Subject: Driverless vehicles with a robot arm for our hospital stores

Dear design office,

We buy for eleven public hospitals. At night our staff carry small cartons between store rooms, and we can't fill those posts. We want to tender for a driverless vehicle that follows the magnetic tape in our floors and carries a six-axis robot arm. A free-standing station for four cartons comes with each. We expect to buy 100 sets a year.

The arm must carry 7 kg, gripper included, on an ISO 9409-1-31.5-4-M5 flange, as we'll add other grippers later. The first cartons measure 140 x 126 x 150 mm and weigh 0.5 kg. They stand close together, so only their tops can be gripped. The arm must set them down up to 500 mm beyond one long side of the vehicle, on surfaces 500 to 700 mm high, even if the vehicle stops 5 mm off its mark. With nobody near, one carton should take 5 s. The vehicle also carries two cartons of 182 x 115 x 100 mm, 100 N together, and 400 N of other goods on its deck.

Our doors are 1,000 mm clear. The lifts take 1,800 mm of length and 380 kg of empty vehicle with its arm. It must turn round in a 2,100 mm corridor, climb 2% gradients and travel at 0.8 m/s or more. Floors are smooth and dry. It must run six hours on a charge and charge from our 48 V supplies with nobody plugging it in. A station may take up 450 x 450 mm of floor.

Staff and patients walk about, so ISO 3691-4 and ISO 10218 apply.

Tenders are compared on cost over the whole life. Our own technicians do the repairs with hand tools, and bearings, belts, seals and wheels must be available from more than one supplier. We aim at 60,000 euros a set.

Kind regards,
Head of Equipment Purchasing

## Design

**Turning in a 2.1 m corridor**

The two driven wheels stand in the middle of the vehicle and four swivel casters near its corners, so it turns about its own centre. The bumper's corners are 807 mm ahead and 400 mm out, which sweeps a circle of 1.80 m. With the driven wheels at one end, in line with the casters 519 mm from the middle, the far corners would sweep 2.77 m.

**Keeping the driven wheels on the floor**

At the foot of a 2% gradient the floor drops away under the middle by up to 553 × 0.02 / 2 = 5.5 mm, with the casters trailing outward. Rigid middle wheels would hang in the air there. Each wheel therefore sits on a carriage that slides on two 16 mm shafts, 8 mm down and 12 mm up. Two springs press on it, at about 8 N/mm and 32 mm of compression, or 260 N each. With its own weight a wheel bears about 620 N, and 530 N in the dip.

A loaded vehicle of up to 370 kg needs 370 × 9.81 × 0.04 = 145 N on the gradient, rolling resistance included. That is 7.3 N·m a wheel against 34 N·m rated. At 600°/s a 200 mm wheel runs 1.05 m/s.

**Standing firm while the arm swings**

The turn from rack to station is 157° at a radius of about 0.5 m, or 1.4 m. At a safe 250 mm/s this alone takes about 5.5 s, so the arm has to move fast, and then it can tip the vehicle. I estimate 685 N·m of tipping moment at J1's top speed with J2's peak torque.

Four jacks in the side rails, 757 mm apart across the vehicle, leave an estimated 850 N·m against it. The 685 leaves out an emergency stop, which lifts J1's tilt from 740 to 950 N·m. The arm controller therefore caps speed and torque at long reach. A tipping test with emergency stops sets the caps, and until then the arm stays at 250 mm/s in service. Cartons may take longer. On the casters, trailing along the vehicle, the tipping line lies 265 mm from the middle instead of 378.5. That costs 2,757 N × 0.1135 m = 313 N·m and leaves too little. Ballast could restore the same margin, but 313 / (9.81 × 0.265) = 120 kg would take the 281 kg vehicle past the lifts' 380 kg. The jacks lift 10 mm, more than the wheels' 8 mm of droop.

**Reaching past the side**

A 150 mm carton on a 700 mm surface puts the wrist at 700 + 150 + 194 + 80 = 1,124 mm. The shoulder is 807 mm high and 70 mm out from J1. The links are 425 and 432 mm long, so the wrist reaches 70 + √(857² − 317²) = 866 mm. An arm on the centre line would reach only 418 mm past the side scanner. I set it 174 mm to the left, which gives 592 mm and leaves deck for the carton rack on the right.

**Torque, axis by axis**

These link masses are estimates: upper arm 12 kg, elbow 7, forearm 5, wrist 2. Stretched level with 7 kg at the flange:

J2 holds 9.81 × (7×0.93 + 12×0.21 + 7×0.50 + 5×0.75 + 2×0.87) = 177 N·m, against 215 rated. J3 holds about 65 against 95. With the load's centre 100 mm past the flange, J4 and J5 each hold about 13 N·m, against 18 and 16. J6 with a load 50 mm off its axis holds 3.4 against 6. J1 carries no weight in torque; its 433 N·m peak turns about 17 kg·m² up to 285°/s in 0.2 s.

J2 and J6 have strain wave reducers straight on their motors. J3, J4 and J5 are driven by toothed belts. A J3 motor in line with its reducer would stand another 120 mm out of the arm's side, so it lies in the upper arm, 240 mm back.

J1 has no second bearing. Its cycloidal unit is allowed 784 N·m of tilt in work and 1,568 in a stop, against estimates of 740 and 950. J4's crossed roller bearing is allowed 124 against an estimated 102.

**An upper arm with two cheeks**

A single-sided upper arm would save a casting and two bearings. But the J2 and J3 reducers are closed in the middle, so the cables need another way through. The far cheek gives them hollow journals, 108 and 44 mm in bore, and its bearings share the tilt. The cheek is bolted on after the elbow is in place. Six M8 bolts hold it by friction, so its faces stay bare and dry.

**Castings, tube and sheet for 100 sets**

The price aim and the volume decide the processes. Base, turret, upper arm, cheek, elbow and forearm are sand cast in A356 and machined at their seats. Dies would have to be paid off over 100 castings a year. Milling the upper arm from solid would start from a block of about 588 × 183 × 176 mm, or 51 kg. The eight arm covers are printed in PA12 for the same reason.

The frame is welded from 40 × 40 × 3 mm S235 tube, and holes that must agree are drilled after welding. Hoods and side covers are 1.5 mm sheet, laser cut and rolled or bent. The two ends share bumpers and cheeks, and the two sides share skirts.

The deck is 2 mm stainless sheet. Behind the arm it spans 147 mm between the well's wall and a cross tube. 400 N on a 300 mm width gives 400 × 147 / 8 / 200 = 37 MPa.

**Holding a carton by its top**

Two 30 mm suction cups at 0.7 bar of vacuum hold 2 × 573 mm² × 0.07 N/mm² = 80 N, sixteen times a carton's weight. The station's bins are 155 × 189 mm inside, so a 140 × 126 mm carton has at least 7.5 mm on each side, whichever way it is turned.

**Six hours, and cables through moving joints**

A 48 V, 80 Ah lithium iron phosphate battery holds 3.84 kWh, or 640 W for six hours. Two copper contacts under the rear take the charge. An inverter feeds the arm's 230 V controller.

The harness runs inside the arm to the wrist, and the vacuum line as far as the forearm. J4's 270° of twist is spread over 0.9 m of loose line, 300° a metre where the lines allow 360. From the forearm a recoil hose goes to the gripper.

**People near the arm**

Four laser scanners close a field all round; safety edges and two stop buttons back them up. The arm has full speed only with the jacks down and the fields clear. The wheels turn only with the jacks up and the arm stowed.

**Building and repair**

The frame comes first, then wheels, electrics, deck, arm and covers. Each drive carriage is built on the bench and screwed under the frame. J1 and J2 drives go in as greased cartridges. The J2 motor comes out with the arm in place, since a 16 mm hole in the upper arm gives a key its way to the motor's end screw. Its brake goes with it, so J2's 5 mm mastering pin must first hold the arm upright. Each hood slides off once its six screws are out, and then its one plug is pulled.

**Check against the brief**

- Volume: met; the processes suit 100 sets a year, with patterns and core boxes for the six castings as the main tooling.
- Six axes and flange: met. 7 kg: not shown yet. J1's tilt margin is only 6%, on estimated link masses, and the reducers' ratings must be confirmed. The tilt must be worked out again with weighed links, and J2's peak torque capped if it passes 784 N·m.
- Gripping by the top: met for these cartons. The cups' 80 N leaves too little in hand for swinging a 7 kg load. The gripper's label therefore says 0.5 kg, the first cartons' weight, until its cups have held more in a swing test, and nothing heavier may go into the station.
- Reach: met, 592 mm.
- Stopping 5 mm off: not shown. Of the bins' 7.5 mm, a straight offset leaves 2.5 mm for the carton's place on the cups, the station's on the floor and any skew. These must be added up; if they come to more, the bins need sloping lead-ins. A skewed stop is to be tested, as there is no camera.
- 5 s a carton: to be tested with the arm's limits set. Until then it is missed, as the turn alone takes about 5.5 s at 250 mm/s. It needs 3.2 m clear round the vehicle; once someone has entered, full speed needs a reset.
- Deck and rack loads: met, 37 MPa in the deck and about 27 MPa in the rack, where the steel yields at about 210.
- Doors and lift length: met, 904 mm wide over grip and scanner, 1,614 mm long.
- Turning: met, 1.80 m.
- Mass: 281 kg estimated; adding up the pieces gives nearer 320. Under 380 either way, to be weighed.
- Gradient and speed: met, 5.5 of 8 mm droop and 1.05 m/s.
- Following the tape: a sensor sits under each end, 47 mm above the floor. Its reading distance must be confirmed for your tape.
- Six hours: to be tested, once the mean draw with all losses has been worked out against the 640 W. Charging without plugging in: missed. The vehicle has its contacts, but the model lacks the floor contacts that meet them and the charger that feeds them, and this holds up its release. It has to be worked out how the floor contacts press on the vehicle's after a skewed stop, and how they stay dead until it stands over them. The charger must step the supply up to the battery's charging voltage, 48 / 3.2 × 3.6 = 54 V.
- Station: met, 386 × 400 mm.
- ISO 3691-4 and ISO 10218: to be tested, after a risk assessment and a calculation of the safety functions' performance levels.
- Hand tools: to be tested in a trial repair.
- Wear parts: met for bearings (6005, 6806, 6812 and 6824), HTD belts and seals. A second supplier of drive wheels with six screws on a 54 mm circle has yet to be found. Seals that run straight on the J2 and J3 reducers, at 113 and 86 mm, would have to be made to order. Turned rings, bedded on these reducers in sealant, bring them to 115 and 90 mm, and the tool flange runs at 60 mm. So the seals of J2, J3, J5 and J6 have catalogue sizes: 115 × 140 × 12, 90 × 110 × 12, 40 × 52 × 5 and 60 × 75 × 8 mm.
- Price and cost over the whole life: not costed; quotes, energy, wear parts and repair hours are needed before the tender. Sand castings, printed covers, tube and sheet, and shared ends keep the price down.

**Tightening and locked brakes**

One more point is open. The cheek's friction joint depends on correct tightening, to 40 N·m. Its grip at the lowest preload must be calculated for J2's peak torque and a stop, and the repair manual must call for a torque wrench.

With a flat battery a key winds the jacks up, but the wheel brakes stay on until 24 V is supplied. A reserve battery of 24 V and 1.5 Ah therefore stands on the front wall tube. While the brake release is pushed, it feeds the safety controller and the drives, which lift the brakes, so that the vehicle can be pushed off someone. Its 36 Wh last 14 minutes at an estimated 150 W for everything on 24 V.

design.py (build123d, millimetres) builds the pieces and their assembly, and ends with product, the parts list, where each made piece names the folder of its shop programs. Its other words: bodies: what moves as one, the first standing still; joins: how the copies of a body hold; joints: a tree, each at 0 in the pose drawn; stops: copies that meet at the end of a range; couples: gears, screws, belts and cables; rolls: how it runs on the floor; springs: their two ends; cables: drawn only; order: each copy with the way it comes from, and how far; show: about six seconds of the product at work; along: threaded on before the wire is fixed; beside: lies by the product; carries: the load of its use; yearly: how many are made in a year; spec: the ratings, loads, sizes and flows of such a product; drives: what moves each axis; tools: tool points with their payload. Part 1 of 6:

FILE: design.py
"""Mobile manipulator: a tape-guided vehicle that carries a six-axis, 7 kg arm, with its station."""

import math
from functools import cache
from typing import NamedTuple

from build123d import *


# ---------------------------------------------------------------- axes

ARM_X, FOOT_Z = -174, 412  # the J1 axis, left of the centre line, and the floor of the well
SHOULDER_OUT, SHOULDER_UP = 70, 395
UPPER_ARM = 425
ELBOW_OFFSET, FOREARM = 75, 425
ROLL_SEAM = 240  # from the elbow to the end of its housing
FLANGE_OUT = 80
POSE = {"J1": 5, "J2": 37, "J3": 63, "J4": 0, "J5": 80, "J6": 12}  # from the arm standing straight up; forward is positive
RANGE = {"J1": (-170, 170), "J2": (-100, 135), "J3": (-136, 153), "J4": (-270, 270), "J5": (-120, 120), "J6": (-360, 360)}
WRIST_X = FOREARM - ROLL_SEAM - 1  # J5, from the forearm's rear face

# In the links' frames X runs along the link and Z along the hinges: drives lie toward -Z, cables toward +Z.
HERE = Location()
BASE = Pos(ARM_X, 0, FOOT_Z) * Rot(0, 0, 180)
SWIVEL = BASE * Rot(0, 0, POSE["J1"])
TURRET = SWIVEL * Pos(SHOULDER_OUT, 0, SHOULDER_UP) * Rot(90, 0, 0)
UPPER = TURRET * Rot(0, 0, 90 - POSE["J2"])
ELBOW = UPPER * Pos(UPPER_ARM, 0, 0) * Rot(0, 0, -POSE["J3"])
FORE = ELBOW * Pos(ROLL_SEAM + 1, ELBOW_OFFSET, 0)
ALONG_X, FLIP, TURN = Rot(0, 90, 0), Rot(180, 0, 0), Rot(0, 0, 180)
WRIST = FORE * Pos(WRIST_X, 0, 0) * Rot(0, 0, -POSE["J5"]) * ALONG_X  # Z along the tool, X toward the J5 drive
FLANGE = WRIST * Rot(0, 0, POSE["J6"])
TOOL = FLANGE * Pos(0, 0, FLANGE_OUT)

# ---------------------------------------------------------------- shop sizes

PITCH = {3: 0.5, 4: 0.7, 5: 0.8, 6: 1, 8: 1.25, 10: 1.5}
CLEAR = {3: 3.4, 4: 4.5, 5: 5.5, 6: 6.6, 8: 9, 10: 11}
LOOSE = 6.5  # for the M5 screws that hold sheet on the welded frame
CAP_HEAD = {3: 5.5, 4: 7, 5: 8.5, 6: 10, 8: 13, 10: 16}
HEX_KEY = {3: 2.5, 4: 3, 5: 4, 6: 5, 8: 6, 10: 8}
LEAD_IN = 0.5
EDGE_BREAK = 0.3  # ground on the open edges of sheet that is too large to tumble; it isn't drawn
TIGHT, PLAY = 0.02, 0.03  # on diameter: bearing seats, and pilots
SLIDE, FLOAT = 0.04, 1.5  # a floating outer ring: its play on diameter, and the room for its wave washer
SETTLE = 0.6  # play on diameter round a journal that centres itself in its bearing before it is screwed down
SLOT_TRAVEL = 1  # a dowel's slot is so much longer than the dowel is thick
K5 = 0.01  # on the shafts of the 25 and 30 mm bearings
STOCK = 2.5  # on the machined faces of castings
DRAFT = 1.5
CAST_WALL, COVER_WALL = 6, 3
# The rounding of every link's edge: share of the half width, share of the edge's inset.
ROUNDING = ((0, 0), (0.4, 0.035), (0.8, 0.08), (0.96, 0.45), (1, 1))


class Holes(NamedTuple):
    """Holes with their mouths at places, Z out of the metal. kind: through, countersunk through, blind, spotted (flat at the bottom), tapped, tapped through, reamed or reamed through."""
    places: list
    d: float
    depth: float
    kind: str = "through"
    sink: tuple = ()  # counterbore or countersink: diameter, depth


class Bore(NamedTuple):
    """A stepped bore: (diameter, depth) from the mouth inward, the widest first. cored: the opening that is there before."""
    place: Location
    steps: list
    cored: float = 0


class Pocket(NamedTuple):
    """Metal cleared from the floor at place up to height. Without a corner radius it is an open face. islands: (x, y, diameter)."""
    place: Location
    outline: list
    height: float
    radius: float = 0
    islands: tuple = ()


class Slot(Pocket):
    """A dowel's slot; it is cut after the bore in whose floor it lies."""


class Chamfer(NamedTuple):
    """The lead-in round the end of a milled spigot, Z out of its end face."""
    place: Location
    d: float
    size: float = 1


def facing(origin, normal, across=None):
    """A place on a face, Z along its normal."""
    return Location(Plane(origin, x_dir=across or ((0, 1, 0) if normal[0] else (1, 0, 0)), z_dir=normal))


def on(z, points, side=1):
    """Places on a level face that looks up (1) or down (-1)."""
    return [facing((x, y, z), (0, 0, side)) for x, y in points]


def ring(d, count, start=0):
    return [(d / 2 * math.cos(a), d / 2 * math.sin(a)) for a in (math.radians(start + 360 * k / count) for k in range(count))]


def grid(dx, dy, x=0, y=0):
    return [(x + i * dx / 2, y + j * dy / 2) for i, j in ((-1, -1), (1, -1), (1, 1), (-1, 1))]


def span(x0, x1, y0, y1):
    return [(x0, y0), (x1, y0), (x1, y1), (x0, y1)]


def within(frame, places):
    return [frame * p for p in places]


def lifted(places, height):
    return [p * Pos(0, 0, height) for p in places]


def countersunk(places, d, depth, head):
    """Through holes with a 90 degree mouth."""
    return Holes(places, d, depth, "countersunk through", (head, (head - d) / 2))


def level(z, side, outline, height, radius=0, islands=()):
    """A pocket or face at height z that is cut from above (1) or below (-1)."""
    return Pocket(facing((0, 0, z), (0, 0, side)), [(x, y * side) for x, y in outline], height, radius, tuple((x, y * side, d) for x, y, d in islands))


def dowel_slot(place, d, depth, angle):
    """A slot with its mouth at place, turned by angle. It holds a dowel across only, and gives way toward the pilot or dowel that centres the piece."""
    return Slot(place * Pos(0, 0, -depth) * Rot(0, 0, angle), grid(d + SLOT_TRAVEL, d + PLAY), depth, (d + PLAY) / 2)


def outlined(points, radius=0):
    """A face inside straight lines through (x, y) or (x, y, corner radius)."""
    corners, arcs = [Vector(p[0], p[1]) for p in points], []
    for k, b in enumerate(corners):
        r = points[k][2] if len(points[k]) > 2 else radius
        back, ahead = (corners[k - 1] - b).normalized(), (corners[(k + 1) % len(corners)] - b).normalized()
        half = math.radians(back.get_angle(ahead)) / 2
        arcs.append((b + back * r / math.tan(half), b + (back + ahead).normalized() * (r / math.sin(half) - r), b + ahead * r / math.tan(half)) if r else (b,))
    edges = []
    for k, arc in enumerate(arcs):
        if (arc[0] - arcs[k - 1][-1]).length > 1e-6:
            edges.append(Edge.make_line(arcs[k - 1][-1], arc[0]))
        if len(arc) > 1:
            edges.append(Edge.make_three_point_arc(*arc))
    face = Face(Wire(edges))
    return face if face.normal_at().Z > 0 else -face


def slab(points, z0, z1, radius=0, place=HERE):
    return Solid.extrude(outlined(points, radius).moved(Pos(0, 0, z0)), (0, 0, z1 - z0)).moved(place)


def drafted(points, z0, z1, radius=0, place=HERE, draft=DRAFT):
    """A prism that narrows from z0 toward z1."""
    solid = Solid.extrude_taper(outlined(points, radius), (0, 0, abs(z1 - z0)), draft)
    return (solid if z1 > z0 else solid.mirror(Plane.XY)).moved(place * Pos(0, 0, z0))


def both_ways(outline, half, radius=0):
    """A prism with draft from the parting at z = 0 toward both sides."""
    return drafted(outline, 0, half, radius) + drafted(outline, 0, -half, radius)


def lathed(profile, place=HERE):
    """A body of revolution about Z through (r, z) or (r, z, corner radius)."""
    return Solid.revolve(outlined(profile).moved(Rot(90, 0, 0)), 360, Axis.Z).moved(place)


def rod(d, z0, z1, place=HERE):
    return Solid.make_cylinder(d / 2, abs(z1 - z0), Plane.XY.offset(min(z0, z1))).moved(place)


def boss(d, z0, z1, place=HERE, draft=3):
    """A cast boss or core print, d across at its tip z1."""
    return lathed([(0, z0), (d / 2 + abs(z1 - z0) * math.tan(math.radians(draft)), z0), (d / 2, z1), (0, z1)], place)


def lying_print(d, z0, z1, place):
    """A core print that lies in the parting; its blunt point gives the draft."""
    return lathed([(0, z0), (d / 2, z0), (d / 2, z1), (0, z1 + math.copysign(d / 20, z1 - z0))], place)


def stepped(outside, inside=(), edge=LEAD_IN):
    """The half section of a turned piece from rows (diameter, from, to), with every outer corner broken."""
    points = [(d / 2, z) for d, a, b in outside for z in (a, b)]
    points += [(d / 2, z) for d, a, b in inside for z in (a, b)][::-1] or [(0, outside[-1][2]), (0, outside[0][1])]
    out = []
    for a, b, c in zip(points[-1:] + points, points, points[1:] + points[:1]):
        if b[0] and (b[0] - a[0]) * (c[1] - b[1]) - (b[1] - a[1]) * (c[0] - b[0]) > 0:
            out += [tuple(v + (w - v) * edge / math.dist(b, p) for v, w in zip(b, p)) for p in (a, c)]
        else:
            out.append(b)
    return out


def cutters(feature):
    """The solids that a machined feature takes away."""
    if isinstance(feature, Pocket):
        tool = slab(feature.outline, 0, feature.height, feature.radius)
        for x, y, d in feature.islands:
            tool = tool - rod(d, -1, feature.height + 1, Pos(x, y))
        return [tool.moved(feature.place)]
    if isinstance(feature, Bore):
        first = feature.steps[0][0] / 2
        profile, top = [(0, 0), (first + LEAD_IN, 0)], -LEAD_IN
        for d, depth in feature.steps:
            profile += [(d / 2, top), (d / 2, -depth)]
            top = -depth
        return [lathed(profile + [(0, top)], feature.place)]
    r, profile = feature.d / 2, [(0, 0)]
    if isinstance(feature, Chamfer):
        return [lathed([(r - feature.size - 1, 1), (r + 1, -feature.size - 1), (r + 1, 1)], feature.place)]
    if "countersunk" in feature.kind:
        profile += [(feature.sink[0] / 2, 0), (r, -feature.sink[1])]
    else:
        profile += [(feature.sink[0] / 2, 0), (feature.sink[0] / 2, -feature.sink[1]), (r, -feature.sink[1])] if feature.sink else [(r, 0)]
    profile.append((r, -feature.depth))
    if feature.kind == "tapped":  # the core hole runs two pitches past the thread
        core = r - PITCH[feature.d] / 2
        profile += [(core, -feature.depth), (core, -feature.depth - 2 * PITCH[feature.d])]
    tool = lathed(profile + [(0, profile[-1][1])])
    return [tool.moved(p) for p in feature.places]


def machine(features):
    """Cuts faces, bores and holes into the part that is being built."""
    for kinds in ((Pocket,), (Bore, Holes, Chamfer)):
        if tools := [tool for feature in features if isinstance(feature, kinds) for tool in cutters(feature)]:
            add(tools, mode=Mode.SUBTRACT)


def contour(outline, share, inset, z):
    """The smooth curve through a link's outline (x, y, inset of its edge), drawn in by inset and by a share of that edge: four poles a span."""
    points, count = [], len(outline)
    for a, b, c in zip(outline[-1:] + outline, outline, outline[1:] + outline[:1]):
        along = ((Vector(b[:2]) - Vector(a[:2])).normalized() + (Vector(c[:2]) - Vector(b[:2])).normalized()).normalized()
        points.append(Vector(b[0], b[1], z) + Vector(-along.Y, along.X) * (inset + share * max(b[2] - inset, 2)))
    steps = [math.dist(a[:2], b[:2]) for a, b in zip(outline, outline[1:] + outline[:1])]
    rates = [(b - a) / step for a, b, step in zip(points, points[1:] + points[:1], steps)]
    slopes = [(rates[k - 1] * steps[k] + rates[k] * steps[k - 1]) / (steps[k - 1] + steps[k]) for k in range(count)]
    slopes = [slope / (0.5 + 0.5 * rates[k - 1].normalized().dot(rates[k].normalized())) ** 0.75 for k, slope in enumerate(slopes)]
    return [[points[k - 1], points[k - 1] + slopes[k - 1] * steps[k - 1] / 3, points[k] - slopes[k] * steps[k - 1] / 3, points[k]] for k in range(count)]


def stacked(outline, bands, inset=0):
    """A smooth solid with two flat faces, lofted through an outline. Each band lists its poles as (z, share of the edge's inset)."""
    faces = [Face.make_bezier_surface(list(spans)) for band in bands for spans in zip(*(contour(outline, share, inset, z) for z, share in band))]
    faces += [Face(Wire([Edge.make_bezier(*poles) for poles in contour(outline, share, inset, z)])) for z, share in (bands[0][0], bands[-1][-1])]
    return Solid(Shell(faces)).fix()


def pillow(outline, half, wall=0):
    """A link's skin: its outline, rounded off toward both sides. With wall, the room inside it."""
    band = [(s * (half - wall), share) for s, share in ROUNDING]
    return stacked(outline, [[(-z, share) for z, share in band[::-1]], band], wall)


def folded(path, t, radius, z0, z1, place=HERE):
    """Bent sheet: it lies left of the path (x, y) or (x, y, inside radius), and runs from z0 to z1."""
    corners = [Vector(p[0], p[1]) for p in path]
    normals = [Vector(-(b - a).Y, (b - a).X).normalized() for a, b in zip(corners, corners[1:])]
    right, left = [], []
    for k, b in enumerate(corners):
        n, m = normals[max(k - 1, 0)], normals[min(k, len(normals) - 1)]
        other, r = b + (n + m) * t / (1 + n.dot(m)), path[k][2] if len(path[k]) > 2 else radius
        radii = (0, 0) if k in (0, len(corners) - 1) else (r + t, r) if n.cross(m).Z > 0 else (r, r + t)
        right.append((b.X, b.Y, radii[0]))
        left.append((other.X, other.Y, radii[1]))
    return slab(right + left[::-1], z0, z1, place=place)


SECTION_XZ = Rot(90, 0, 0)  # a section drawn in x and z; its length runs along -y
SECTION_YZ = Location(Plane.YZ)  # a section drawn in y and z; its length runs along x


def tray(x0, x1, y0, y1, height, t, closed=False):
    """Sheet with four sides bent up from z = 0; the sizes are outside ones. closed: the sides meet corner to corner, for a weld."""
    gap, seam = 2 * t + 0.5, t + 0.3
    with BuildPart() as part:
        add(folded([(x0, height), (x0, 0), (x1, 0), (x1, height)], t, t, -y1 + gap, -y0 - gap, SECTION_XZ))
        add(folded([(y0, height), (y0, 0), (y1, 0), (y1, height)], t, t, x0 + gap, x1 - gap, SECTION_YZ))
        if closed:
            add([slab(span(x, x + t, y0 + seam, y1 - seam), gap, height) for x in (x0, x1 - t)] + [slab(span(x0 + seam, x1 - seam, y, y + t), gap, height) for y in (y0, y1 - t)])
    return part.part


def hexagon(flats, z0, z1):
    return slab(ring(flats / math.cos(math.radians(30)), 6), z0, z1)


# ---------------------------------------------------------------- standard parts

WASHER = {8: (8.4, 15, 1.6), 10: (10.5, 20, 2)}  # ISO 7092 and ISO 7089
O_GROOVE = {1: (1.5, 0.75), 1.5: (2, 1.15)}  # width and depth for each cord: a quarter of squeeze
FINE_PITCH = {8: 1, 14: 1.5}
WAVE_T = 0.6


@cache
def cap_screw(d, length):
    """ISO 4762."""
    r, head = d / 2, CAP_HEAD[d] / 2
    with BuildPart() as part:
        add(lathed([(0, -length), (r - 0.4, -length), (r, 0.4 - length), (r, 0), (head, 0), (head, 0.9 * d), (head - 0.1 * d, d), (0, d)]))
        add(hexagon(HEX_KEY[d], 0.45 * d, d), mode=Mode.SUBTRACT)
    return part.part


@cache
def button_screw(d, length):
    """ISO 7380."""
    r = d / 2
    with BuildPart() as part:
        add(lathed([(0, -length), (r - 0.4, -length), (r, 0.4 - length), (r, 0), (0.95 * d, 0), (0.95 * d, 0.08 * d), (0.86 * d, 0.22 * d), (0.4 * d, 0.55 * d), (0, 0.55 * d)]))
        add(hexagon(0.6 * d, 0.1 * d, d), mode=Mode.SUBTRACT)
    return part.part


@cache
def sunk_screw(d, length):
    """ISO 10642."""
    r, head = d / 2, 1.12 * d
    with BuildPart() as part:
        add(lathed([(0, -length), (r - 0.4, -length), (r, 0.4 - length), (r, r - head), (head, 0), (0, 0)]))
        add(hexagon(0.6 * d, -0.4 * d, 0), mode=Mode.SUBTRACT)
    return part.part


@cache
def set_screw(d, length):
    """ISO 4026."""
    with BuildPart() as part:
        add(lathed([(0, -length), (d / 2 - 0.35, -length), (d / 2, 0.35 - length), (d / 2, 0), (0, 0)]))
        add(hexagon(d / 2, -d / 2, 0), mode=Mode.SUBTRACT)
    return part.part


@cache
def dowel(d, length):
    """ISO 2338."""
    with BuildPart() as part:
        add(lathed(stepped([(d, 0, length)], edge=0.1 * d)))
    return part.part


@cache
def diamond_pin(d, length):
    """A locating pin whose lower half is relieved, so that it bears along Y only."""
    with BuildPart() as part:
        add([slab([(0.4 * d, 0), (0, 0.6 * d), (-0.4 * d, 0), (0, -0.6 * d)], 0, length / 2), rod(d, length / 2, length)])
        add(dowel(d, length), mode=Mode.INTERSECT)
    return part.part


@cache
def plain_ring(bore, outside, width):
    """A bearing ring, spacer, collar or washer, standing on z = 0."""
    with BuildPart() as part:
        with BuildSketch():
            Circle(outside / 2)
            Circle(bore / 2, mode=Mode.SUBTRACT)
        extrude(amount=width)
    return part.part


def inner_ring(bore, outside, width):
    return plain_ring(bore, bore + round((outside - bore) / 3), width)


def outer_ring(bore, outside, width):
    """With the balls and both seals."""
    return plain_ring(bore + round((outside - bore) / 3) + 0.1, outside, width)


def ball_row(bore, outside, width, play=0):
    return Solid.make_torus((bore + outside) / 4, 0.14 * (outside - bore) + play, Plane.XY.offset(width / 2))


def grooved_ring(*sizes):
    """The inner ring of a bearing whose outer ring floats."""
    with BuildPart() as part:
        add(inner_ring(*sizes))
        add(ball_row(*sizes, 0.05), mode=Mode.SUBTRACT)
    return part.part


def floating_ring(*sizes):
    """Only its balls hold it along the axis; they are drawn as one ring."""
    with BuildPart() as part:
        add([outer_ring(*sizes), ball_row(*sizes)])
    return part.part


@cache
def lip_seal(bore, outside, width):
    """A radial shaft seal in a catalogue size, its back on z = 0."""
    r, big = bore / 2, outside / 2
    with BuildPart() as part:
        add(lathed([(r + 1, 0), (big, 0), (big, width), (big - 2, width), (big - 2, 1.8), (r + 2.5, 1.8), (r + 2.5, width - 1), (r + 1, width - 1), (r, width - 2), (r, width - 3)]))
    return part.part


@cache
def o_ring(bore, cord):
    """It lies in a face groove whose mouth is at z = 0."""
    with BuildPart() as part:
        with Locations((0, 0, -O_GROOVE[cord][1] / 2)):
            Torus((bore + cord) / 2, cord / 2)
    return part.part


@cache
def wave_washer(bore, outside):
    """Drawn 0.3 higher than its room, which it fills from z = 0."""
    low, high = -0.15, FLOAT + 0.15 - WAVE_T
    with BuildPart() as part:
        add(folded([(k * (outside + 1) / 4, high if k % 2 else low) for k in range(-2, 3)], WAVE_T, 20, -outside, outside, SECTION_XZ))
        add(plain_ring(bore, outside, 10).moved(Pos(0, 0, -5)), mode=Mode.INTERSECT)
    return part.part


@cache
def screw_plug(d):
    """DIN 906, set with thread sealant."""
    with BuildPart() as part:
        add(lathed(stepped([(d, -8, 0)])))
        add(hexagon(d / 2, -4, 0), mode=Mode.SUBTRACT)
    return part.part


@cache
def nut_body(d, flats, height):
    with BuildPart() as part:
        add(hexagon(flats, 0, height))
        add(rod(d, 0, height), mode=Mode.SUBTRACT)
    return part.part


WELD_HOLE = {4: 6, 5: 7, 10: 12.5}  # takes a weld nut's centring collar
WELD_NUT = {4: (9, 3.5, 0.65), 5: (10, 4, 0.7), 10: (17, 8, 1.15)}  # flats, height, collar


def weld_nut(d):
    """DIN 929, as welded."""
    flats, height, collar = WELD_NUT[d]
    with BuildPart() as part:
        add([nut_body(d, flats, height), plain_ring(CLEAR[d], WELD_HOLE[d] - 0.1, collar).moved(Pos(0, 0, -collar))])
    return part.part


RIVET_HOLE, RIVET_HEAD, RIVET_THREAD = 7, 10, (-6, -13)  # countersunk blind rivet nut M5


def make_rivet_nut():
    """The bulge that setting raises behind the wall is left off."""
    r, (top, end) = RIVET_HOLE / 2, RIVET_THREAD
    return turned([(2.65, 0), (RIVET_HEAD / 2, 0), (r, r - RIVET_HEAD / 2), (r, end), (2.5, end), (2.5, top), (2.65, top)])


BUSH_HOLE = 7


def make_lead_bush():
    """Lines the hole where a 4 mm lead or tube passes through sheet."""
    return turned([(2, -4), (BUSH_HOLE / 2, -4), (BUSH_HOLE / 2, 0), (5.5, 0), (5.5, 1.5, 0.7), (2, 1.5)])


# ---------------------------------------------------------------- servo motors and reducers


class Servo(NamedTuple):
    """The flange's face lies on z = 0, the shaft points up and the cable caps toward +Y."""
    frame: int
    circle: int
    screw: int
    count: int
    pilot: int
    flange: int
    shaft: int
    out: int
    length: int
    cap: int
    wide: str = "power"

    def holes(self):
        return ring(self.circle, self.count, 45)

    def cap_box(self, which):
        """The middle and the size of the power or the encoder cap. One is wider, so that its lead can leave along the motor, beside the other."""
        (top, bottom), wider = CAPS[which], (LINE_D + 1) * (which == self.wide)
        return Vector(wider / 2, self.frame / 2 + self.cap / 2, -(top + bottom) / 2 * self.length), Vector(0.32 * self.frame + wider, self.cap, (bottom - top) * self.length)


CAPS = {"power": (0.5, 0.66), "encoder": (0.8, 0.9)}  # shares of the length
LINE_D = 4  # a line of the arm's harness
SERVO_750 = Servo(80, 90, 6, 4, 70, 8, 19, 32, 128, 10)
SERVO_400 = Servo(60, 70, 5, 4, 50, 7, 14, 30, 120, 9)
SERVO_100 = Servo(40, 46, 4, 2, 30, 5, 8, 20, 100, 5)
SERVO_50 = Servo(40, 46, 4, 2, 30, 5, 8, 20, 80, 5, "encoder")
KEY = {14: (5, 2), 19: (6, 2.5)}  # DIN 6885: width, height over the shaft
FLAT = 0.5  # on the thinner shafts


def shaft_end(d, z0, z1):
    """A shaft end with its key toward +X, or its flat toward -X."""
    with BuildPart() as part:
        add(rod(d, z0, z1))
        if d in KEY:
            add(slab(span(0, d / 2 + KEY[d][1], -KEY[d][0] / 2, KEY[d][0] / 2), z0 + 2, z1 - 2))
        else:
            add(slab(span(-d, FLAT - d / 2, -d, d), z0, z1), mode=Mode.SUBTRACT)
    return part.part


def keyway(d, z0, z1):
    return slab(span(0, d / 2 + KEY[d][1] + 0.3, -KEY[d][0] / 2, KEY[d][0] / 2), z0, z1)


def rotor_core(m, gap=0):
    """Shaft, magnets, brake disc and encoder disc; with gap, the room that they turn in."""
    rows = ((m.shaft, 0.92, 0), (0.5 * m.frame, 0.46, 0.14), (0.7 * m.frame, 0.66, 0.63), (0.6 * m.frame, 0.87, 0.855))
    solids = [rod(d + 2 * gap, -low * m.length - gap, -high * m.length + gap * bool(high)) for d, low, high in rows]
    return solids[0] + solids[1:]


@cache
def servo_case(m):
    """Front cover, stator, brake and encoder, with the two cable caps."""
    groove = CAP_HEAD[m.screw] + 1
    with BuildPart() as part:
        with BuildSketch(Plane.XY.offset(-m.flange)):
            Rectangle(m.frame, m.frame)
            Circle(m.circle / 2 + m.screw + 0.5, mode=Mode.INTERSECT)
            with Locations(*m.holes()):
                Circle(CLEAR[m.screw] / 2, mode=Mode.SUBTRACT)
        extrude(amount=m.flange)
        for top, bottom, less in ((m.flange, 0.52 * m.length, 0), (0.52 * m.length, 0.53 * m.length, 1), (0.53 * m.length, 0.78 * m.length, 0)):
            with BuildSketch(Plane.XY.offset(-top)):
                Rectangle(m.frame - less, m.frame - less)
                Circle(m.circle / 2, mode=Mode.INTERSECT)
                with Locations(*ring(m.circle, 4, 45)):
                    Circle(groove / 2, mode=Mode.SUBTRACT)
            extrude(amount=top - bottom)
        add(lathed([(0, -m.length), (m.frame / 2 - 1, -m.length, 3), (m.frame / 2 - 1, -0.78 * m.length), (0, -0.78 * m.length)]))
        for middle, size in map(m.cap_box, CAPS):
            add(slab(grid(size.X, size.Y + 5, 0, middle.Y - 2.5), middle.Z - size.Z / 2, middle.Z + size.Z / 2, 1))
        add(rod(m.pilot - PLAY, 0, 3))
        add([rod(m.shaft + 0.1, -m.flange, 3), rotor_core(m, 0.3)], mode=Mode.SUBTRACT)
    return part.part


def end_screw(m):
    return 6 if m.shaft > 14 else 3


@cache
def servo_rotor(m):
    with BuildPart() as part:
        add([rotor_core(m), rod(m.shaft, 0, 6)])
        add(shaft_end(m.shaft, 6, m.out))
        add(rod(end_screw(m), m.out - 2.6 * end_screw(m), m.out), mode=Mode.SUBTRACT)
    return part.part


class Reducer(NamedTuple):
    """A gear unit with its output bearing. The flange's input face lies on z = 0 and the output looks up."""
    flange_d: int
    flange: int
    body_d: int
    body: float
    length: int
    output_d: int
    circle: int
    count: int
    screw: int
    out_circle: int
    out_count: int
    out_screw: int
    out_depth: int
    centre: int
    shaft: int
    cover: float = 0  # a sealed input cover; the input shaft stands out of it
    out: float = 0
    recess: tuple = (0, 0)  # an open unit's pilot for the motor adapter: diameter, depth
    cord: float = 0  # of the O-ring round it
    plug: int = 0  # the thread that closes the cup; grease goes in there
    pin: tuple = ()  # the dowel that clocks the output: circle, diameter, length
    races: tuple = ()  # the rows of a large output bearing: diameter, from, to

    def holes(self):
        return ring(self.circle, self.count, 180 / self.count)

    def pin_angle(self):
        return 180 / self.out_count

    def pin_hole(self):
        return ring(self.pin[0], 1, self.pin_angle())

    def ring_bore(self):
        return self.recess[0] + 2 * math.ceil(self.cord)

    def out_holes(self):
        return ring(self.out_circle, self.out_count)

    def cup(self):
        """The diameter of the flexspline or carrier, and the height of its floor."""
        return min(self.output_d, self.body_d - 14), self.length - self.out_depth - 2


SIZE_32 = Reducer(138, 12, 113, 52, 57, 78, 125, 12, 6, 55, 8, 10, 17, 14, 19, recess=(100, 3), cord=1.5, plug=14, pin=(66, 6, 16))
# J1 has no second bearing, so it takes a cycloidal unit, whose two angular contact rows are allowed 784 N m of tilt, and 1,568 in an emergency stop.
# With 7 kg, J2's whole peak would put 710 N m on them in the worst pose. Less what the rotors take, it puts 740 on them with J1 at its top speed, and 950 if a stop adds J1's peak.
CYCLOID_25 = Reducer(133, 30, 113, 54, 62, 94, 123, 16, 5, 72, 12, 8, 14, 14, 19, recess=(100, 3), cord=1.5, plug=14, pin=(44, 6, 16), races=((106, 8, 18), (106, 40, 50)))
SIZE_25 = Reducer(107, 10, 86, 42, 46, 58, 96, 10, 5, 42, 8, 8, 13, 14, 14, 6, 21, plug=14, pin=(50, 4, 12))
# Nor has J4, so it takes the hat type, which bolts by two large rings. Its crossed roller is allowed 124 N m of tilt.
# J3's whole peak would put 111 on it with 7 kg at the flange. Less what the rotor takes, it puts 102 on it with that load 100 mm out.
SIZE_17_HOLLOW = Reducer(84, 22, 66, 23, 40, 64, 74, 12, 3, 54, 16, 3, 10, 19, 24, 4, 28, races=((66, 11, 20),))
SIZE_17_FLAT = Reducer(79, 8, 63, 13, 26, 40, 71, 8, 4, 27, 6, 5, 9, 8, 8, 2.5, 13, plug=8)
SIZE_14 = Reducer(73, 7, 56, 26.5, 34, 54, 65, 8, 4, 48, 6, 3, 7, 14, 8, recess=(52, 2), cord=1, plug=8)
PLUG_SUNK, PIN_OUT = 2.5, 5  # the plug under the output face; the dowel over it
MILLED_PLAY = 0.1  # in the seats that are too large for the boring head
ADAPTER = {CYCLOID_25: 12, SIZE_32: 12, SIZE_14: 6}  # thickness of the plate between motor and reducer
END_WALL = {CYCLOID_25: 4, SIZE_32: 4, SIZE_14: 2}
INPUT_GEAR_D, INPUT_GEAR_END = 31, 44


@cache
def reducer_case(g):
    """The fixed gear and the bearing's outer ring."""
    with BuildPart() as part:
        add(lathed(stepped([(g.flange_d - PLAY, 0, g.flange), (g.body_d - PLAY, g.flange, g.body)], [(g.cup()[0] + 0.1, 0, g.body)], 0.3)))
        if g.cover:
            add(plain_ring(g.shaft + 0.1, g.body_d - 11 if g.cover < 4 else g.cup()[0] + 1.5, g.cover).moved(Pos(0, 0, -g.cover)))
        else:
            width, depth = O_GROOVE[g.cord]
            add([rod(g.recess[0], 0, g.recess[1]), plain_ring(g.ring_bore(), g.ring_bore() + 2 * width, depth)], mode=Mode.SUBTRACT)
        for d, low, high in g.races:
            add(rod(d + 0.1, low - 0.1, high + 0.1), mode=Mode.SUBTRACT)
        machine([Holes(on(g.flange, g.holes()), CLEAR[g.screw], g.flange)])
    return part.part


@cache
def reducer_output(g):
    """The slow gear with the bearing's inner ring."""
    d, floor = g.cup()
    with BuildPart() as part:
        add(rod(d - PLAY, g.recess[1] + 0.1, g.length))
        add(rod(g.output_d - PLAY, g.body + 0.5, g.length))
        for race in g.races:
            add(rod(*race))
        add(rod(INPUT_GEAR_D + 1 if g == CYCLOID_25 else d - 4, 0, floor), mode=Mode.SUBTRACT)
        add([rod(g.plug or g.centre, 0, g.length), rod(g.centre, g.length - PLUG_SUNK, g.length)], mode=Mode.SUBTRACT)
        if g.pin:
            machine([Holes(on(g.length, g.pin_hole()), g.pin[1], g.pin[2] - PIN_OUT)])
        machine([Holes(on(g.length, g.out_holes()), g.out_screw, g.out_depth)])
    return part.part


@cache
def wave_generator(g):
    d, floor = g.cup()
    with BuildPart() as part:
        add(rod(d - 4.1, g.recess[1] + 0.1, g.flange))
        if g.cover:
            add(rod(g.shaft, -g.cover - 0.5, floor - 0.5))
            add(shaft_end(g.shaft, -g.out, -g.cover - 0.5))
            if g == SIZE_17_HOLLOW:
                add(rod(g.centre, -g.out, floor), mode=Mode.SUBTRACT)
        else:
            m = SERVO_750 if g == SIZE_32 else SERVO_50
            tip = m.out - ADAPTER[g]
            add(rod(g.shaft + 12, g.flange, tip + END_WALL[g]))
            add(rod(g.shaft, 0, tip) + keyway(g.shaft, 0, tip) if g.shaft in KEY else shaft_end(g.shaft, 0, tip), mode=Mode.SUBTRACT)
            add(rod(CLEAR[end_screw(m)], 0, floor), mode=Mode.SUBTRACT)
    return part.part


def make_input_gear():
    """The cycloidal unit's pinion, keyed on the motor's shaft."""
    g = CYCLOID_25
    tip = SERVO_750.out - ADAPTER[g]
    with BuildPart() as part:
        add(rod(INPUT_GEAR_D, 0, INPUT_GEAR_END))
        add([rod(g.shaft, 0, tip), keyway(g.shaft, 0, tip), rod(CLEAR[6], 0, INPUT_GEAR_END), rod(CAP_HEAD[6] + 1, tip + END_WALL[g], INPUT_GEAR_END)], mode=Mode.SUBTRACT)
    return part.part


def adapter_profile(g, m):
    """Its spigot in the reducer and its bore for the motor centre the input within 0.025; the rim stands free. An O-ring lies in the bore's mouth."""
    top, (width, depth) = ADAPTER[g] + g.recess[1] - 0.5, O_GROOVE[g.cord]
    return stepped([(g.flange_d - 0.2, 0, ADAPTER[g]), (g.recess[0] - 0.02, ADAPTER[g], top)], [(m.pilot + 2 * width, 0, depth), (m.pilot, depth, top)], 0.3)


def adapter_cuts(g, m):
    top = ADAPTER[g] + g.recess[1] - 0.5
    return [Holes(on(ADAPTER[g], g.holes()), CLEAR[g.screw], ADAPTER[g]), Holes(on(top, m.holes()), m.screw, top, "tapped through")]


def clocking_slot(g, unit):
    """The radial slot for a reducer's dowel in the link on its output; the pilot alone centres the link"""
    return dowel_slot(unit * on(g.length, g.pin_hole(), -1)[0], g.pin[1], PIN_OUT + 1, -g.pin_angle())


def clocking_hole(g, unit):
    """A sealed reducer gives no way for an anvil, so the link on its output carries the pin: a diamond pin, pressed half way into this hole"""
    return Holes(within(unit, on(g.length, g.pin_hole(), -1)), g.pin[1], g.pin[2] / 2, "reamed")


BASE_ADAPTER, BASE_ADAPTER_CUTS = adapter_profile(CYCLOID_25, SERVO_750), adapter_cuts(CYCLOID_25, SERVO_750)
LARGE_ADAPTER, LARGE_ADAPTER_CUTS = adapter_profile(SIZE_32, SERVO_750), adapter_cuts(SIZE_32, SERVO_750)
WRIST_ADAPTER, WRIST_ADAPTER_CUTS = adapter_profile(SIZE_14, SERVO_50), adapter_cuts(SIZE_14, SERVO_50)


def turned(profile, cuts=()):
    with BuildPart() as part:
        revolve(Plane.XZ * outlined(profile), Axis.Z)
        machine(cuts)
    return part.part


def make_base_adapter():
    return turned(BASE_ADAPTER, BASE_ADAPTER_CUTS)


def make_large_adapter():
    return turned(LARGE_ADAPTER, LARGE_ADAPTER_CUTS)


def make_wrist_adapter():
    return turned(WRIST_ADAPTER, WRIST_ADAPTER_CUTS)


class Groove(NamedTuple):
    """The standard gap for an HTD belt's tooth: a round root, flared flanks and rounded tips."""
    depth: float
    root: float
    tip: float
    back: float  # the belt's thickness behind its teeth


class Pulley(NamedTuple):
    """An HTD pulley; its flange lies under z = 0. The two of a pair have their flanges on opposite sides of the belt."""
    teeth: int
    outside: float
    width: float
    groove: Groove
    bore: int
    screw: int

    def gap(self):
        """For the +Y half of the gap that lies along +X: the centres of the root's and the tip's arcs, and the flank's normal into the metal."""
        g, normal = self.groove, Vector(0, 1).rotate(Axis.Z, FLARE)
        along, root = Vector(normal.Y, -normal.X), Vector(self.outside / 2 - g.depth + g.root, 0)
        foot = root + normal * (g.root + g.tip)
        return root, foot + along * (math.sqrt((self.outside / 2 - g.tip) ** 2 - foot.dot(normal) ** 2) - foot.dot(along)), normal

    def profile(self):
        return stepped([(round(self.outside) + 4, -PULLEY_FLANGE, 0), (self.outside, 0, self.width)], [(self.bore, -PULLEY_FLANGE, self.width)], 0.3)

    def cuts(self):
        return [Holes([facing((-self.outside / 2, 0, self.width / 2), (-1, 0, 0))], self.screw, self.outside / 2 - self.bore / 2 + 1, "tapped through")]

    def set_screw(self, length):
        return facing((-(self.bore / 2 - (0 if self.bore in KEY else FLAT) + length), 0, self.width / 2), (-1, 0, 0))


PULLEY_FLANGE = 1.5
HTD_5M, HTD_3M, FLARE = Groove(2.16, 1.56, 0.5, 1.5), Groove(1.28, 0.91, 0.3, 1), 7  # JB/T 7512.2
ELBOW_PULLEY = Pulley(24, 37.05, 11, HTD_5M, 14, 4)
WRIST_PULLEY = Pulley(32, 29.8, 7, HTD_3M, 8, 3)
ROLL_PULLEY = WRIST_PULLEY._replace(teeth=36, outside=33.62, bore=SIZE_17_HOLLOW.shaft)


def tooth_gap(p):
    g, (root, tip, normal) = p.groove, p.gap()
    low, high, land = root + normal * g.root, tip - normal * g.tip, tip + tip.normalized() * g.tip
    with BuildSketch() as gap:
        with BuildLine():
            RadiusArc(root - Vector(g.root, 0), low, g.root)
            Line(low, high)
            RadiusArc(high, land, -g.tip)
            Polyline(land, land + Vector(1, 0), (land.X + 1, 0))
            mirror(about=Plane.XZ)
        make_face()
    return gap.sketch


def pulley(p):
    gap = tooth_gap(p)
    with BuildPart() as part:
        revolve(Plane.XZ * outlined(p.profile()), Axis.Z)
        with BuildSketch():
            with PolarLocations(0, p.teeth):
                add(gap)
        extrude(amount=p.width, mode=Mode.SUBTRACT)
        if p.bore in KEY:
            add(keyway(p.bore, -PULLEY_FLANGE, p.width), mode=Mode.SUBTRACT)
        machine(p.cuts())
    return part.part


def make_elbow_pulley():
    return pulley(ELBOW_PULLEY)


def make_wrist_pulley():
    return pulley(WRIST_PULLEY)


def make_roll_pulley():
    return pulley(ROLL_PULLEY)


def belt(p, q, centres, width):
    """A toothed belt from pulley p at the origin along +X to q; its teeth lie in the grooves and are left off."""
    def wrap(more):
        r, big = (p.outside + more) / 2, (q.outside + more) / 2
        flare = math.tan(math.pi / 4 + math.asin((big - r) / centres) / 2)
        return outlined([(-r, r / flare, r), (-r, -r / flare, r), (centres + big, -big * flare, big), (centres + big, big * flare, big)])

    with BuildPart() as part:
        with BuildSketch(Plane.XY.offset((p.width - width) / 2)):
            add(wrap(2 * p.groove.back))
            add(wrap(0.02), mode=Mode.SUBTRACT)
        extrude(amount=width)
    return part.part


# The harness parts at keyed six-pole plugs, slim enough to be threaded through the trunnion and the guard tube one after the other.
LINE_PLUG, PLUG_IN, PLUG_OUT, PLUG_KEY = (10, 7), 7, 8, 1.5
# The encoder bus's plugs have their key at the other corner, so that no motor's line goes on to an encoder
POWER_KEY, BUS_KEY = 1, -1
COUPLER_KEYS, JUNCTION_KEYS = 2 * (BUS_KEY, POWER_KEY, BUS_KEY), 2 * (BUS_KEY, POWER_KEY, POWER_KEY)
WAYS, ROW_H = (-12, 0, 12), 10
COUPLER, COUPLER_SCREWS, EAR_T = (20, 40), [(0, 25), (0, -25)], 3
JUNCTION_X, JUNCTION_SCREWS = (9, 20), [(0, 12), (0, -12)]
COUPLER_PORTS = [facing((k * COUPLER[0] / 2, y, ROW_H / 2), (k, 0, 0)) for k in (-1, 1) for y in WAYS]  # three in, then three out
JUNCTION_PORTS = [facing((JUNCTION_X[1], y, EAR_T - row * ROW_H), (1, 0, 0)) for row in (1.5, 0.5) for y in WAYS]
LINK_LUG_T, LINK_LUG_REACH, LINK_BARREL, TOOTHED_WASHER = 0.8, 14, 3.6, (4.3, 8, 0.5)


def plug_body(key, place=HERE):
    """One corner is cut off as its key."""
    x, y = LINE_PLUG[0] / 2, LINE_PLUG[1] / 2
    corners = [(-x, -y), (x, -y), (x, y - PLUG_KEY), (x - PLUG_KEY, y), (-x, y)]
    return slab([(key * u, v) for u, v in corners[::key]], -PLUG_IN, PLUG_OUT, place=place)


def make_line_plug(key):
    with BuildPart() as part:
        add(plug_body(key))
    return part.part


def make_coupler():
    """Joins three pairs of plugs in line; their earth contacts meet at a tab."""
    with BuildPart() as part:
        add([slab(grid(*COUPLER), 0, ROW_H, 1), slab(grid(10, COUPLER[1] + 18), 0, EAR_T, 3)])
        add([plug_body(key, p) for key, p in zip(COUPLER_KEYS, COUPLER_PORTS)], mode=Mode.SUBTRACT)
        machine([Holes(on(EAR_T, COUPLER_SCREWS), CLEAR[4], EAR_T)])
    return part.part


def make_junction():
    """The same with all six plugs on one side; it hangs from its flange."""
    with BuildPart() as part:
        add([slab(span(*JUNCTION_X, -COUPLER[1] / 2, COUPLER[1] / 2), EAR_T - 2 * ROW_H, EAR_T, 1), slab(span(-5, JUNCTION_X[0] + 3, -17, 17), 0, EAR_T, 3)])
        add([plug_body(key, p) for key, p in zip(JUNCTION_KEYS, JUNCTION_PORTS)], mode=Mode.SUBTRACT)
        machine([Holes(on(EAR_T, JUNCTION_SCREWS), CLEAR[4], EAR_T)])
    return part.part


def make_link_lug():
    """Its barrel points along +X."""
    with BuildPart() as part:
        add([slab(span(-4, 8, -4, 4), 0, LINK_LUG_T, 3), rod(LINK_BARREL, 6, LINK_LUG_REACH, Pos(0, 0, LINK_BARREL / 2 + 0.1) * ALONG_X)])
        add(rod(TOOTHED_WASHER[0], 0, LINK_LUG_T), mode=Mode.SUBTRACT)
    return part.part


# Mastering: with the arm straight up a 5 mm pin passes through both links of J1, of J2 and of J3, and the dots on both sides of J4, J5 and J6 line up
ZERO_PIN, ZERO_R = 5, {"J1": 120, "J2": 76, "J3": 44}


def dot(origin, normal):
    return Holes([facing(origin, normal)], 2, 1, "blind")


# ---------------------------------------------------------------- arm base and J1

BASE_R, BASE_H, BASE_WALL, COLLAR_R = 102, 255, 7, 109
FOOT, FOOT_H, FOOT_BOLTS, FOOT_SEAT = 206, 17, 170, 14
FOOT_DOWELS = [(-64, 91), (64, -91)]  # the first centres the foot, the second clocks it in a slot
FOOT_DOWEL_LINE = math.degrees(math.atan2(FOOT_DOWELS[0][1], -FOOT_DOWELS[0][0]))  # from below
BOX_OUT, BOX_H, BOX_HALF = 178, 164, 62
LUG_OUT, LUG_Z, LUG_HALF = 160, (212, 246), 18
PLUG_Z = 128
J1_LEDGE, LEDGE_T, J1_RING = 152, 14, 172
MOTOR_WAY = 112  # the 750 W motor passes through it
J1_SEAL = (180, 200, 13)
J1_CABLE_R = 84
PLATE_T, PLATE_Z = 3, (18, 160)
GASKET_SHEET, GASKET_T = 1.5, 1.25  # as cut, and squeezed by a sixth
PLATE_SCREWS = grid(108, 126, 0, 89)  # across, up
BACK = facing((-BOX_OUT, 0, 0), (-1, 0, 0), (0, -1, 0))  # the box's face: X across, Y up
J1_UNIT = Pos(0, 0, J1_LEDGE + ADAPTER[CYCLOID_25])
J1_MOTOR = Pos(0, 0, J1_LEDGE) * Rot(0, 0, 90)
J1_OUT = J1_LEDGE + ADAPTER[CYCLOID_25] + CYCLOID_25.length


@cache
def base_outside():
    with BuildPart() as part:
        top = BASE_H + STOCK
        add(lathed([(0, 2), (BASE_R, 2), (BASE_R, 222, 30), (COLLAR_R, 240, 20), (COLLAR_R, top), (0, top + 3)], Rot(0, 0, 90)))
        for side in (1, -1):
            add(drafted(span(-FOOT / 2 - 2, FOOT / 2 + 2, -STOCK - 1, FOOT_H + 1), 0, side * FOOT / 2, 3, SECTION_XZ, 1.2))
            add(drafted(span(-BOX_OUT - STOCK - 1, -40, 11, BOX_H + 1), 0, side * BOX_HALF, 4, SECTION_XZ))
            add(drafted(span(-LUG_OUT, -80, *LUG_Z), 0, side * LUG_HALF, 8, SECTION_XZ, 4))
    return part.part


@cache
def base_room():
    """The core: motor room, ledge, cable chamber and the way to the connector box."""
    r, way, seat = BASE_R - BASE_WALL, MOTOR_WAY / 2 - STOCK, CYCLOID_25.flange_d / 2 - STOCK
    with BuildPart() as part:
        add(lathed([(0, -40), (80, -36), (80, 12), (r, 24, 6), (r, J1_LEDGE - LEDGE_T, 6), (way, J1_LEDGE - LEDGE_T), (way, J1_LEDGE + STOCK), (seat, J1_LEDGE + STOCK),
                    (seat, J1_RING), (seat + 9, J1_RING), (seat + 10, J1_LEDGE, 4), (r, J1_LEDGE, 4), (r, BASE_H + 36), (0, BASE_H + 41)], Rot(0, 0, 90)))
        add(slab(span(-r + 1, -J1_CABLE_R + 9, -15, 15), J1_LEDGE - LEDGE_T - 8, J1_RING - 4, 6))
        for side in (1, -1):
            for outline, half in ((span(-BOX_OUT - 34, -150, 34, 150), 46), (span(14 - BOX_OUT, -70, 20, BOX_H - 8), BOX_HALF - 8)):
                add(drafted(outline, 0, side * half, 6, SECTION_XZ) - rod(2 * BASE_R + 2, J1_LEDGE - LEDGE_T - 2, BASE_H))
    return part.part


FOOT_HOLES = Holes(on(-STOCK - 1, grid(FOOT_BOLTS, FOOT_BOLTS), -1), CLEAR[10], FOOT_H + STOCK + 2)
BOX_HOLES = Holes(within(BACK, on(0, PLATE_SCREWS)), 4, 10, "tapped")
BASE_CUTS = [
    level(0, -1, span(-125, 125, -125, 125), STOCK + 1.5),
    level(BASE_H, 1, span(-115, 115, -115, 115), STOCK + 1.5),
    Pocket(BACK, span(-70, 70, -4, 172), STOCK + 1.5),
    Bore(Pos(0, 0, BASE_H), [(J1_SEAL[1], J1_SEAL[2])], 2 * (BASE_R - BASE_WALL)),
    Bore(Pos(0, 0, J1_RING), [(CYCLOID_25.flange_d + MILLED_PLAY, J1_RING - J1_LEDGE), (MOTOR_WAY, J1_RING - J1_LEDGE + LEDGE_T + 0.5)], MOTOR_WAY - 2 * STOCK),
    *(Pocket(facing((0, side * (FOOT_BOLTS / 2 - 10), 0), (0, side, 0), (-side, 0, 0)), span(*xs, FOOT_SEAT, FOOT_SEAT + 16), 29, 3)
      for side in (1, -1) for xs in ((FOOT_BOLTS / 2 - 13, 116), (-116, 13 - FOOT_BOLTS / 2))),
    Holes(on(0, FOOT_DOWELS[:1], -1), 8, FOOT_H + 1, "reamed through"),
    dowel_slot(*on(0, FOOT_DOWELS[1:], -1), 8, 12, FOOT_DOWEL_LINE),
    Holes(on(J1_LEDGE, CYCLOID_25.holes()), CYCLOID_25.screw, LEDGE_T, "tapped through"),
    Holes(on(LUG_Z[1], [(-ZERO_R["J1"], 0)]), ZERO_PIN, 10, "reamed"),
]


def cast(outside, room, cuts):
    with BuildPart() as part:
        add(outside)
        add(room, mode=Mode.SUBTRACT)
        machine(cuts)
    return part.part


def make_base():
    return cast(base_outside(), base_room(), [*BASE_CUTS, FOOT_HOLES, BOX_HOLES])


CELL_BOARD, CELL_BOARD_Z, CELL_BOARD_HOLES, CELL_HEADER = (70, 46), 68, grid(62, 38), (16, -13)
CELL_Y, HOLDER_PEGS = 5, [(-23.2, 6), (23.2, -6)]  # the AA holder
SPACER_H = 8
SOCKET_HOLES = grid(40, 40, 0, PLUG_Z)
UNION_AT, UNION_ENDS = (35, 100), (-18, 14)  # the vacuum line's bulkhead union
CONNECTOR_PLATE_CUTS = [
    Holes(on(PLATE_T, PLATE_SCREWS), CLEAR[4], PLATE_T),
    Holes(on(PLATE_T, [(0, PLUG_Z)]), 37, PLATE_T),
    Holes(on(PLATE_T, [UNION_AT]), 10.5, PLATE_T),
    Holes(on(PLATE_T, SOCKET_HOLES + [(x, y + CELL_BOARD_Z) for x, y in CELL_BOARD_HOLES]), 3, PLATE_T, "tapped through"),
]


def plate(outline, t, cuts=(), radius=0):
    with BuildPart() as part:
        extrude(outlined(outline, radius), t, dir=(0, 0, 1))
        machine(cuts)
    return part.part


def make_connector_plate():
    return plate(span(-BOX_HALF, BOX_HALF, *PLATE_Z), PLATE_T, CONNECTOR_PLATE_CUTS, 4)


def make_connector_gasket():
    return plate(span(-BOX_HALF, BOX_HALF, *PLATE_Z), GASKET_SHEET, [Holes(on(GASKET_SHEET, PLATE_SCREWS), CLEAR[4], GASKET_SHEET), level(0, 1, span(-46, 46, 34, 150), GASKET_SHEET, 4)], 4)


def make_cell_board():
    return plate(grid(*CELL_BOARD), 1.6, [Holes(on(1.6, CELL_BOARD_HOLES), 3.2, 1.6), Holes(within(Pos(0, CELL_Y), on(1.6, HOLDER_PEGS)), 2.6, 1.6)])


@cache
def board_spacer():
    """A hexagon spacer, tapped on top, with a stud below."""
    with BuildPart() as part:
        add(hexagon(5.5, 0, SPACER_H))
        add(rod(3, -3, 0))
        add(rod(3, 2, SPACER_H), mode=Mode.SUBTRACT)
    return part.part


def make_air_union():
    with BuildPart() as part:
        add([rod(10, *UNION_ENDS), hexagon(13, 0, 5)])
        add(rod(2.5, *UNION_ENDS), mode=Mode.SUBTRACT)
    return part.part

def make_arm_socket():
    with BuildPart() as part:
        add(slab(grid(50, 50), 0, 3, 4))
        add(rod(36, -14, 18))
        add(slab(span(-1.5, 1.5, 0, 19.5), 3, 18))  # the key
        machine([Holes(on(3, grid(40, 40)), CLEAR[3], 3)])
    return part.part


def make_arm_plug():
    with BuildPart() as part:
        add(lathed([(0, 18), (18, 18), (18, 4), (24, 4), (24, 26), (21, 27), (21, 56), (18, 60), (18, 64), (23, 65), (23, 78), (13, 80), (0, 80)]))
        add(slab(span(-1.6, 1.6, 0, 19.7), 3, 18), mode=Mode.SUBTRACT)
        with BuildSketch(Plane.XY.offset(8)):
            with PolarLocations(24.6, 12):
                Circle(1.6)
        extrude(amount=15, mode=Mode.SUBTRACT)
    return part.part


# ---------------------------------------------------------------- turret and J2

HUB_TOP = BASE_H + 1
HUB_WEB, HUB_NECK = 16, (89, 104)  # the neck inside and outside
HUB_CABLE = (-65, 0, 22)  # x, y and diameter of the cables' hole
TURRET_SCREWS = [(x, y) for y in (74, -74) for x in (-36, -15, 6)]
TURRET_DOWELS = [(-58, 56), (46, -62)]  # the turret has a hole for the first and a slot for the second
DOWEL_LINE = Vector(1, 0).get_signed_angle(Vector(TURRET_DOWELS[1]) - Vector(TURRET_DOWELS[0]))  # as the turret's underside has it
TURRET_HUB = stepped([(HUB_NECK[1], J1_OUT - 3, HUB_TOP - 17), (J1_SEAL[0], HUB_TOP - 17, HUB_TOP)],
                     [(CYCLOID_25.output_d, J1_OUT - 3, J1_OUT), (24, J1_OUT, J1_OUT + HUB_WEB), (HUB_NECK[0], J1_OUT + HUB_WEB, HUB_TOP)])
TURRET_HUB_CUTS = [
    Holes(on(J1_OUT + HUB_WEB, CYCLOID_25.out_holes()), CLEAR[8], HUB_WEB),
    dowel_slot(*on(J1_OUT + HUB_WEB, CYCLOID_25.pin_hole()), CYCLOID_25.pin[1], HUB_WEB + 0.5, CYCLOID_25.pin_angle()),
    Holes(on(HUB_TOP, TURRET_SCREWS), 8, 17, "tapped through"),
    Holes(on(HUB_TOP, TURRET_DOWELS), 6, 17, "reamed through"),
    Holes(on(HUB_TOP, [HUB_CABLE[:2]]), HUB_CABLE[2], 17),
]


def make_turret_hub():
    return turned(TURRET_HUB, TURRET_HUB_CUTS)


LINK_HALF = 62  # turret and elbow housing, between the upper arm's cheeks
DISC_R, DISC_H, DISC_Y, SHELF_Y = 130, 58, HUB_TOP - SHOULDER_UP, -112
UNDER_TURRET = Pos(-SHOULDER_OUT, -SHOULDER_UP, 0) * Rot(-90, 0, 0)  # the J1 frame, as the turret has it
TURRET_OUTLINE = [(90, 0, 10), (78, 45, 10), (45, 78, 10), (0, 90, 10), (-45, 79, 11), (-76, 51, 14), (-104, 17, 20), (-130, -16, 26), (-156, -48, 30), (-178, -74, 26),
                  (-186, -100, 16), (-168, -122, 10), (-120, -126, 8), (-60, -126, 8), (-5, -125, 8), (28, -108, 10), (52, -77, 10), (78, -45, 10)]
# The disc is relieved under the cheeks, so that they clear it down to J2's forward end.
CHEEK_WAY = [(25, -163), (80, -163), (80, -70), (-68, -70)]
J2_LEDGE = -31
J2_BEARING = (120, 150, 16)  # 6824
J2_SEAL = (115, 140, 12)
RING_L = 16  # the J2 and J3 seals run on rings that are bedded on the reducers in sealant
SHOULDER_RING = stepped([(J2_SEAL[0], 0, RING_L)], [(SIZE_32.body_d, 0, RING_L)], 0.3)
J2_UNIT = Pos(0, 0, J2_LEDGE - ADAPTER[SIZE_32]) * FLIP
J2_MOTOR = Pos(0, 0, J2_LEDGE) * FLIP
J2_OUT = ADAPTER[SIZE_32] + SIZE_32.length - J2_LEDGE
MARK_SCREWS, MARK_Z = [(-12, -117), (-40, -117)], 117  # the two calibration screws in the disc's rim, from the J1 axis
DISC_NOSE, NOSE_LUG, NOSE_LUG_HALF = 43, span(30, 57, -134, -114), 18  # the disc is flat in front, with a lug


@cache
def turret_outside():
    with BuildPart() as part:
        add(lathed([(0, HUB_TOP - 10), (DISC_R, HUB_TOP - 10), (DISC_R, HUB_TOP + 42, 22), (90, HUB_TOP + 53), (0, HUB_TOP + DISC_H)], UNDER_TURRET * Rot(0, 0, 90)))
        add(both_ways(span(-250, DISC_NOSE, DISC_Y - STOCK - 3, 0), DISC_R + 5), mode=Mode.INTERSECT)
        add(both_ways(NOSE_LUG, NOSE_LUG_HALF, 4))
        for side in (1, -1):
            add(drafted(CHEEK_WAY, side * 140, side * (LINK_HALF + 0.5), draft=1.2).moved(Pos(-2, -2)), mode=Mode.SUBTRACT)
        add(pillow(TURRET_OUTLINE, LINK_HALF - 1))
        for side in (1, -1):
            add(boss(164, side * 40, side * (LINK_HALF + STOCK - 0.2)))
    return part.part


@cache
def turret_room():
    with BuildPart() as part:
        add(pillow(TURRET_OUTLINE, LINK_HALF - 1, CAST_WALL + 1))
        add([rod(174, -70, J2_LEDGE + LEDGE_T), rod(174, LINK_HALF - J2_BEARING[2] - 5, 70)], mode=Mode.SUBTRACT)
        add([rod(MOTOR_WAY - 2 * STOCK, -50, 0), rod(SIZE_32.flange_d - 2 * STOCK, -LINK_HALF - STOCK, J2_LEDGE - STOCK), boss(128, -LINK_HALF - STOCK + 1, -95, draft=4)])
        add([rod(138, 30, LINK_HALF + STOCK), boss(133, LINK_HALF + STOCK - 1, 95, draft=4)])
        for side in (1, -1):
            add(drafted(span(-SHOULDER_OUT - 77, -SHOULDER_OUT + 52, DISC_Y - 34, -96), 0, side * 46, 6))
    return part.part


TURRET_SEATS = Holes(within(UNDER_TURRET, on(HUB_TOP + DISC_H, TURRET_SCREWS)), 15, DISC_H - SHELF_Y + DISC_Y, "spotted")
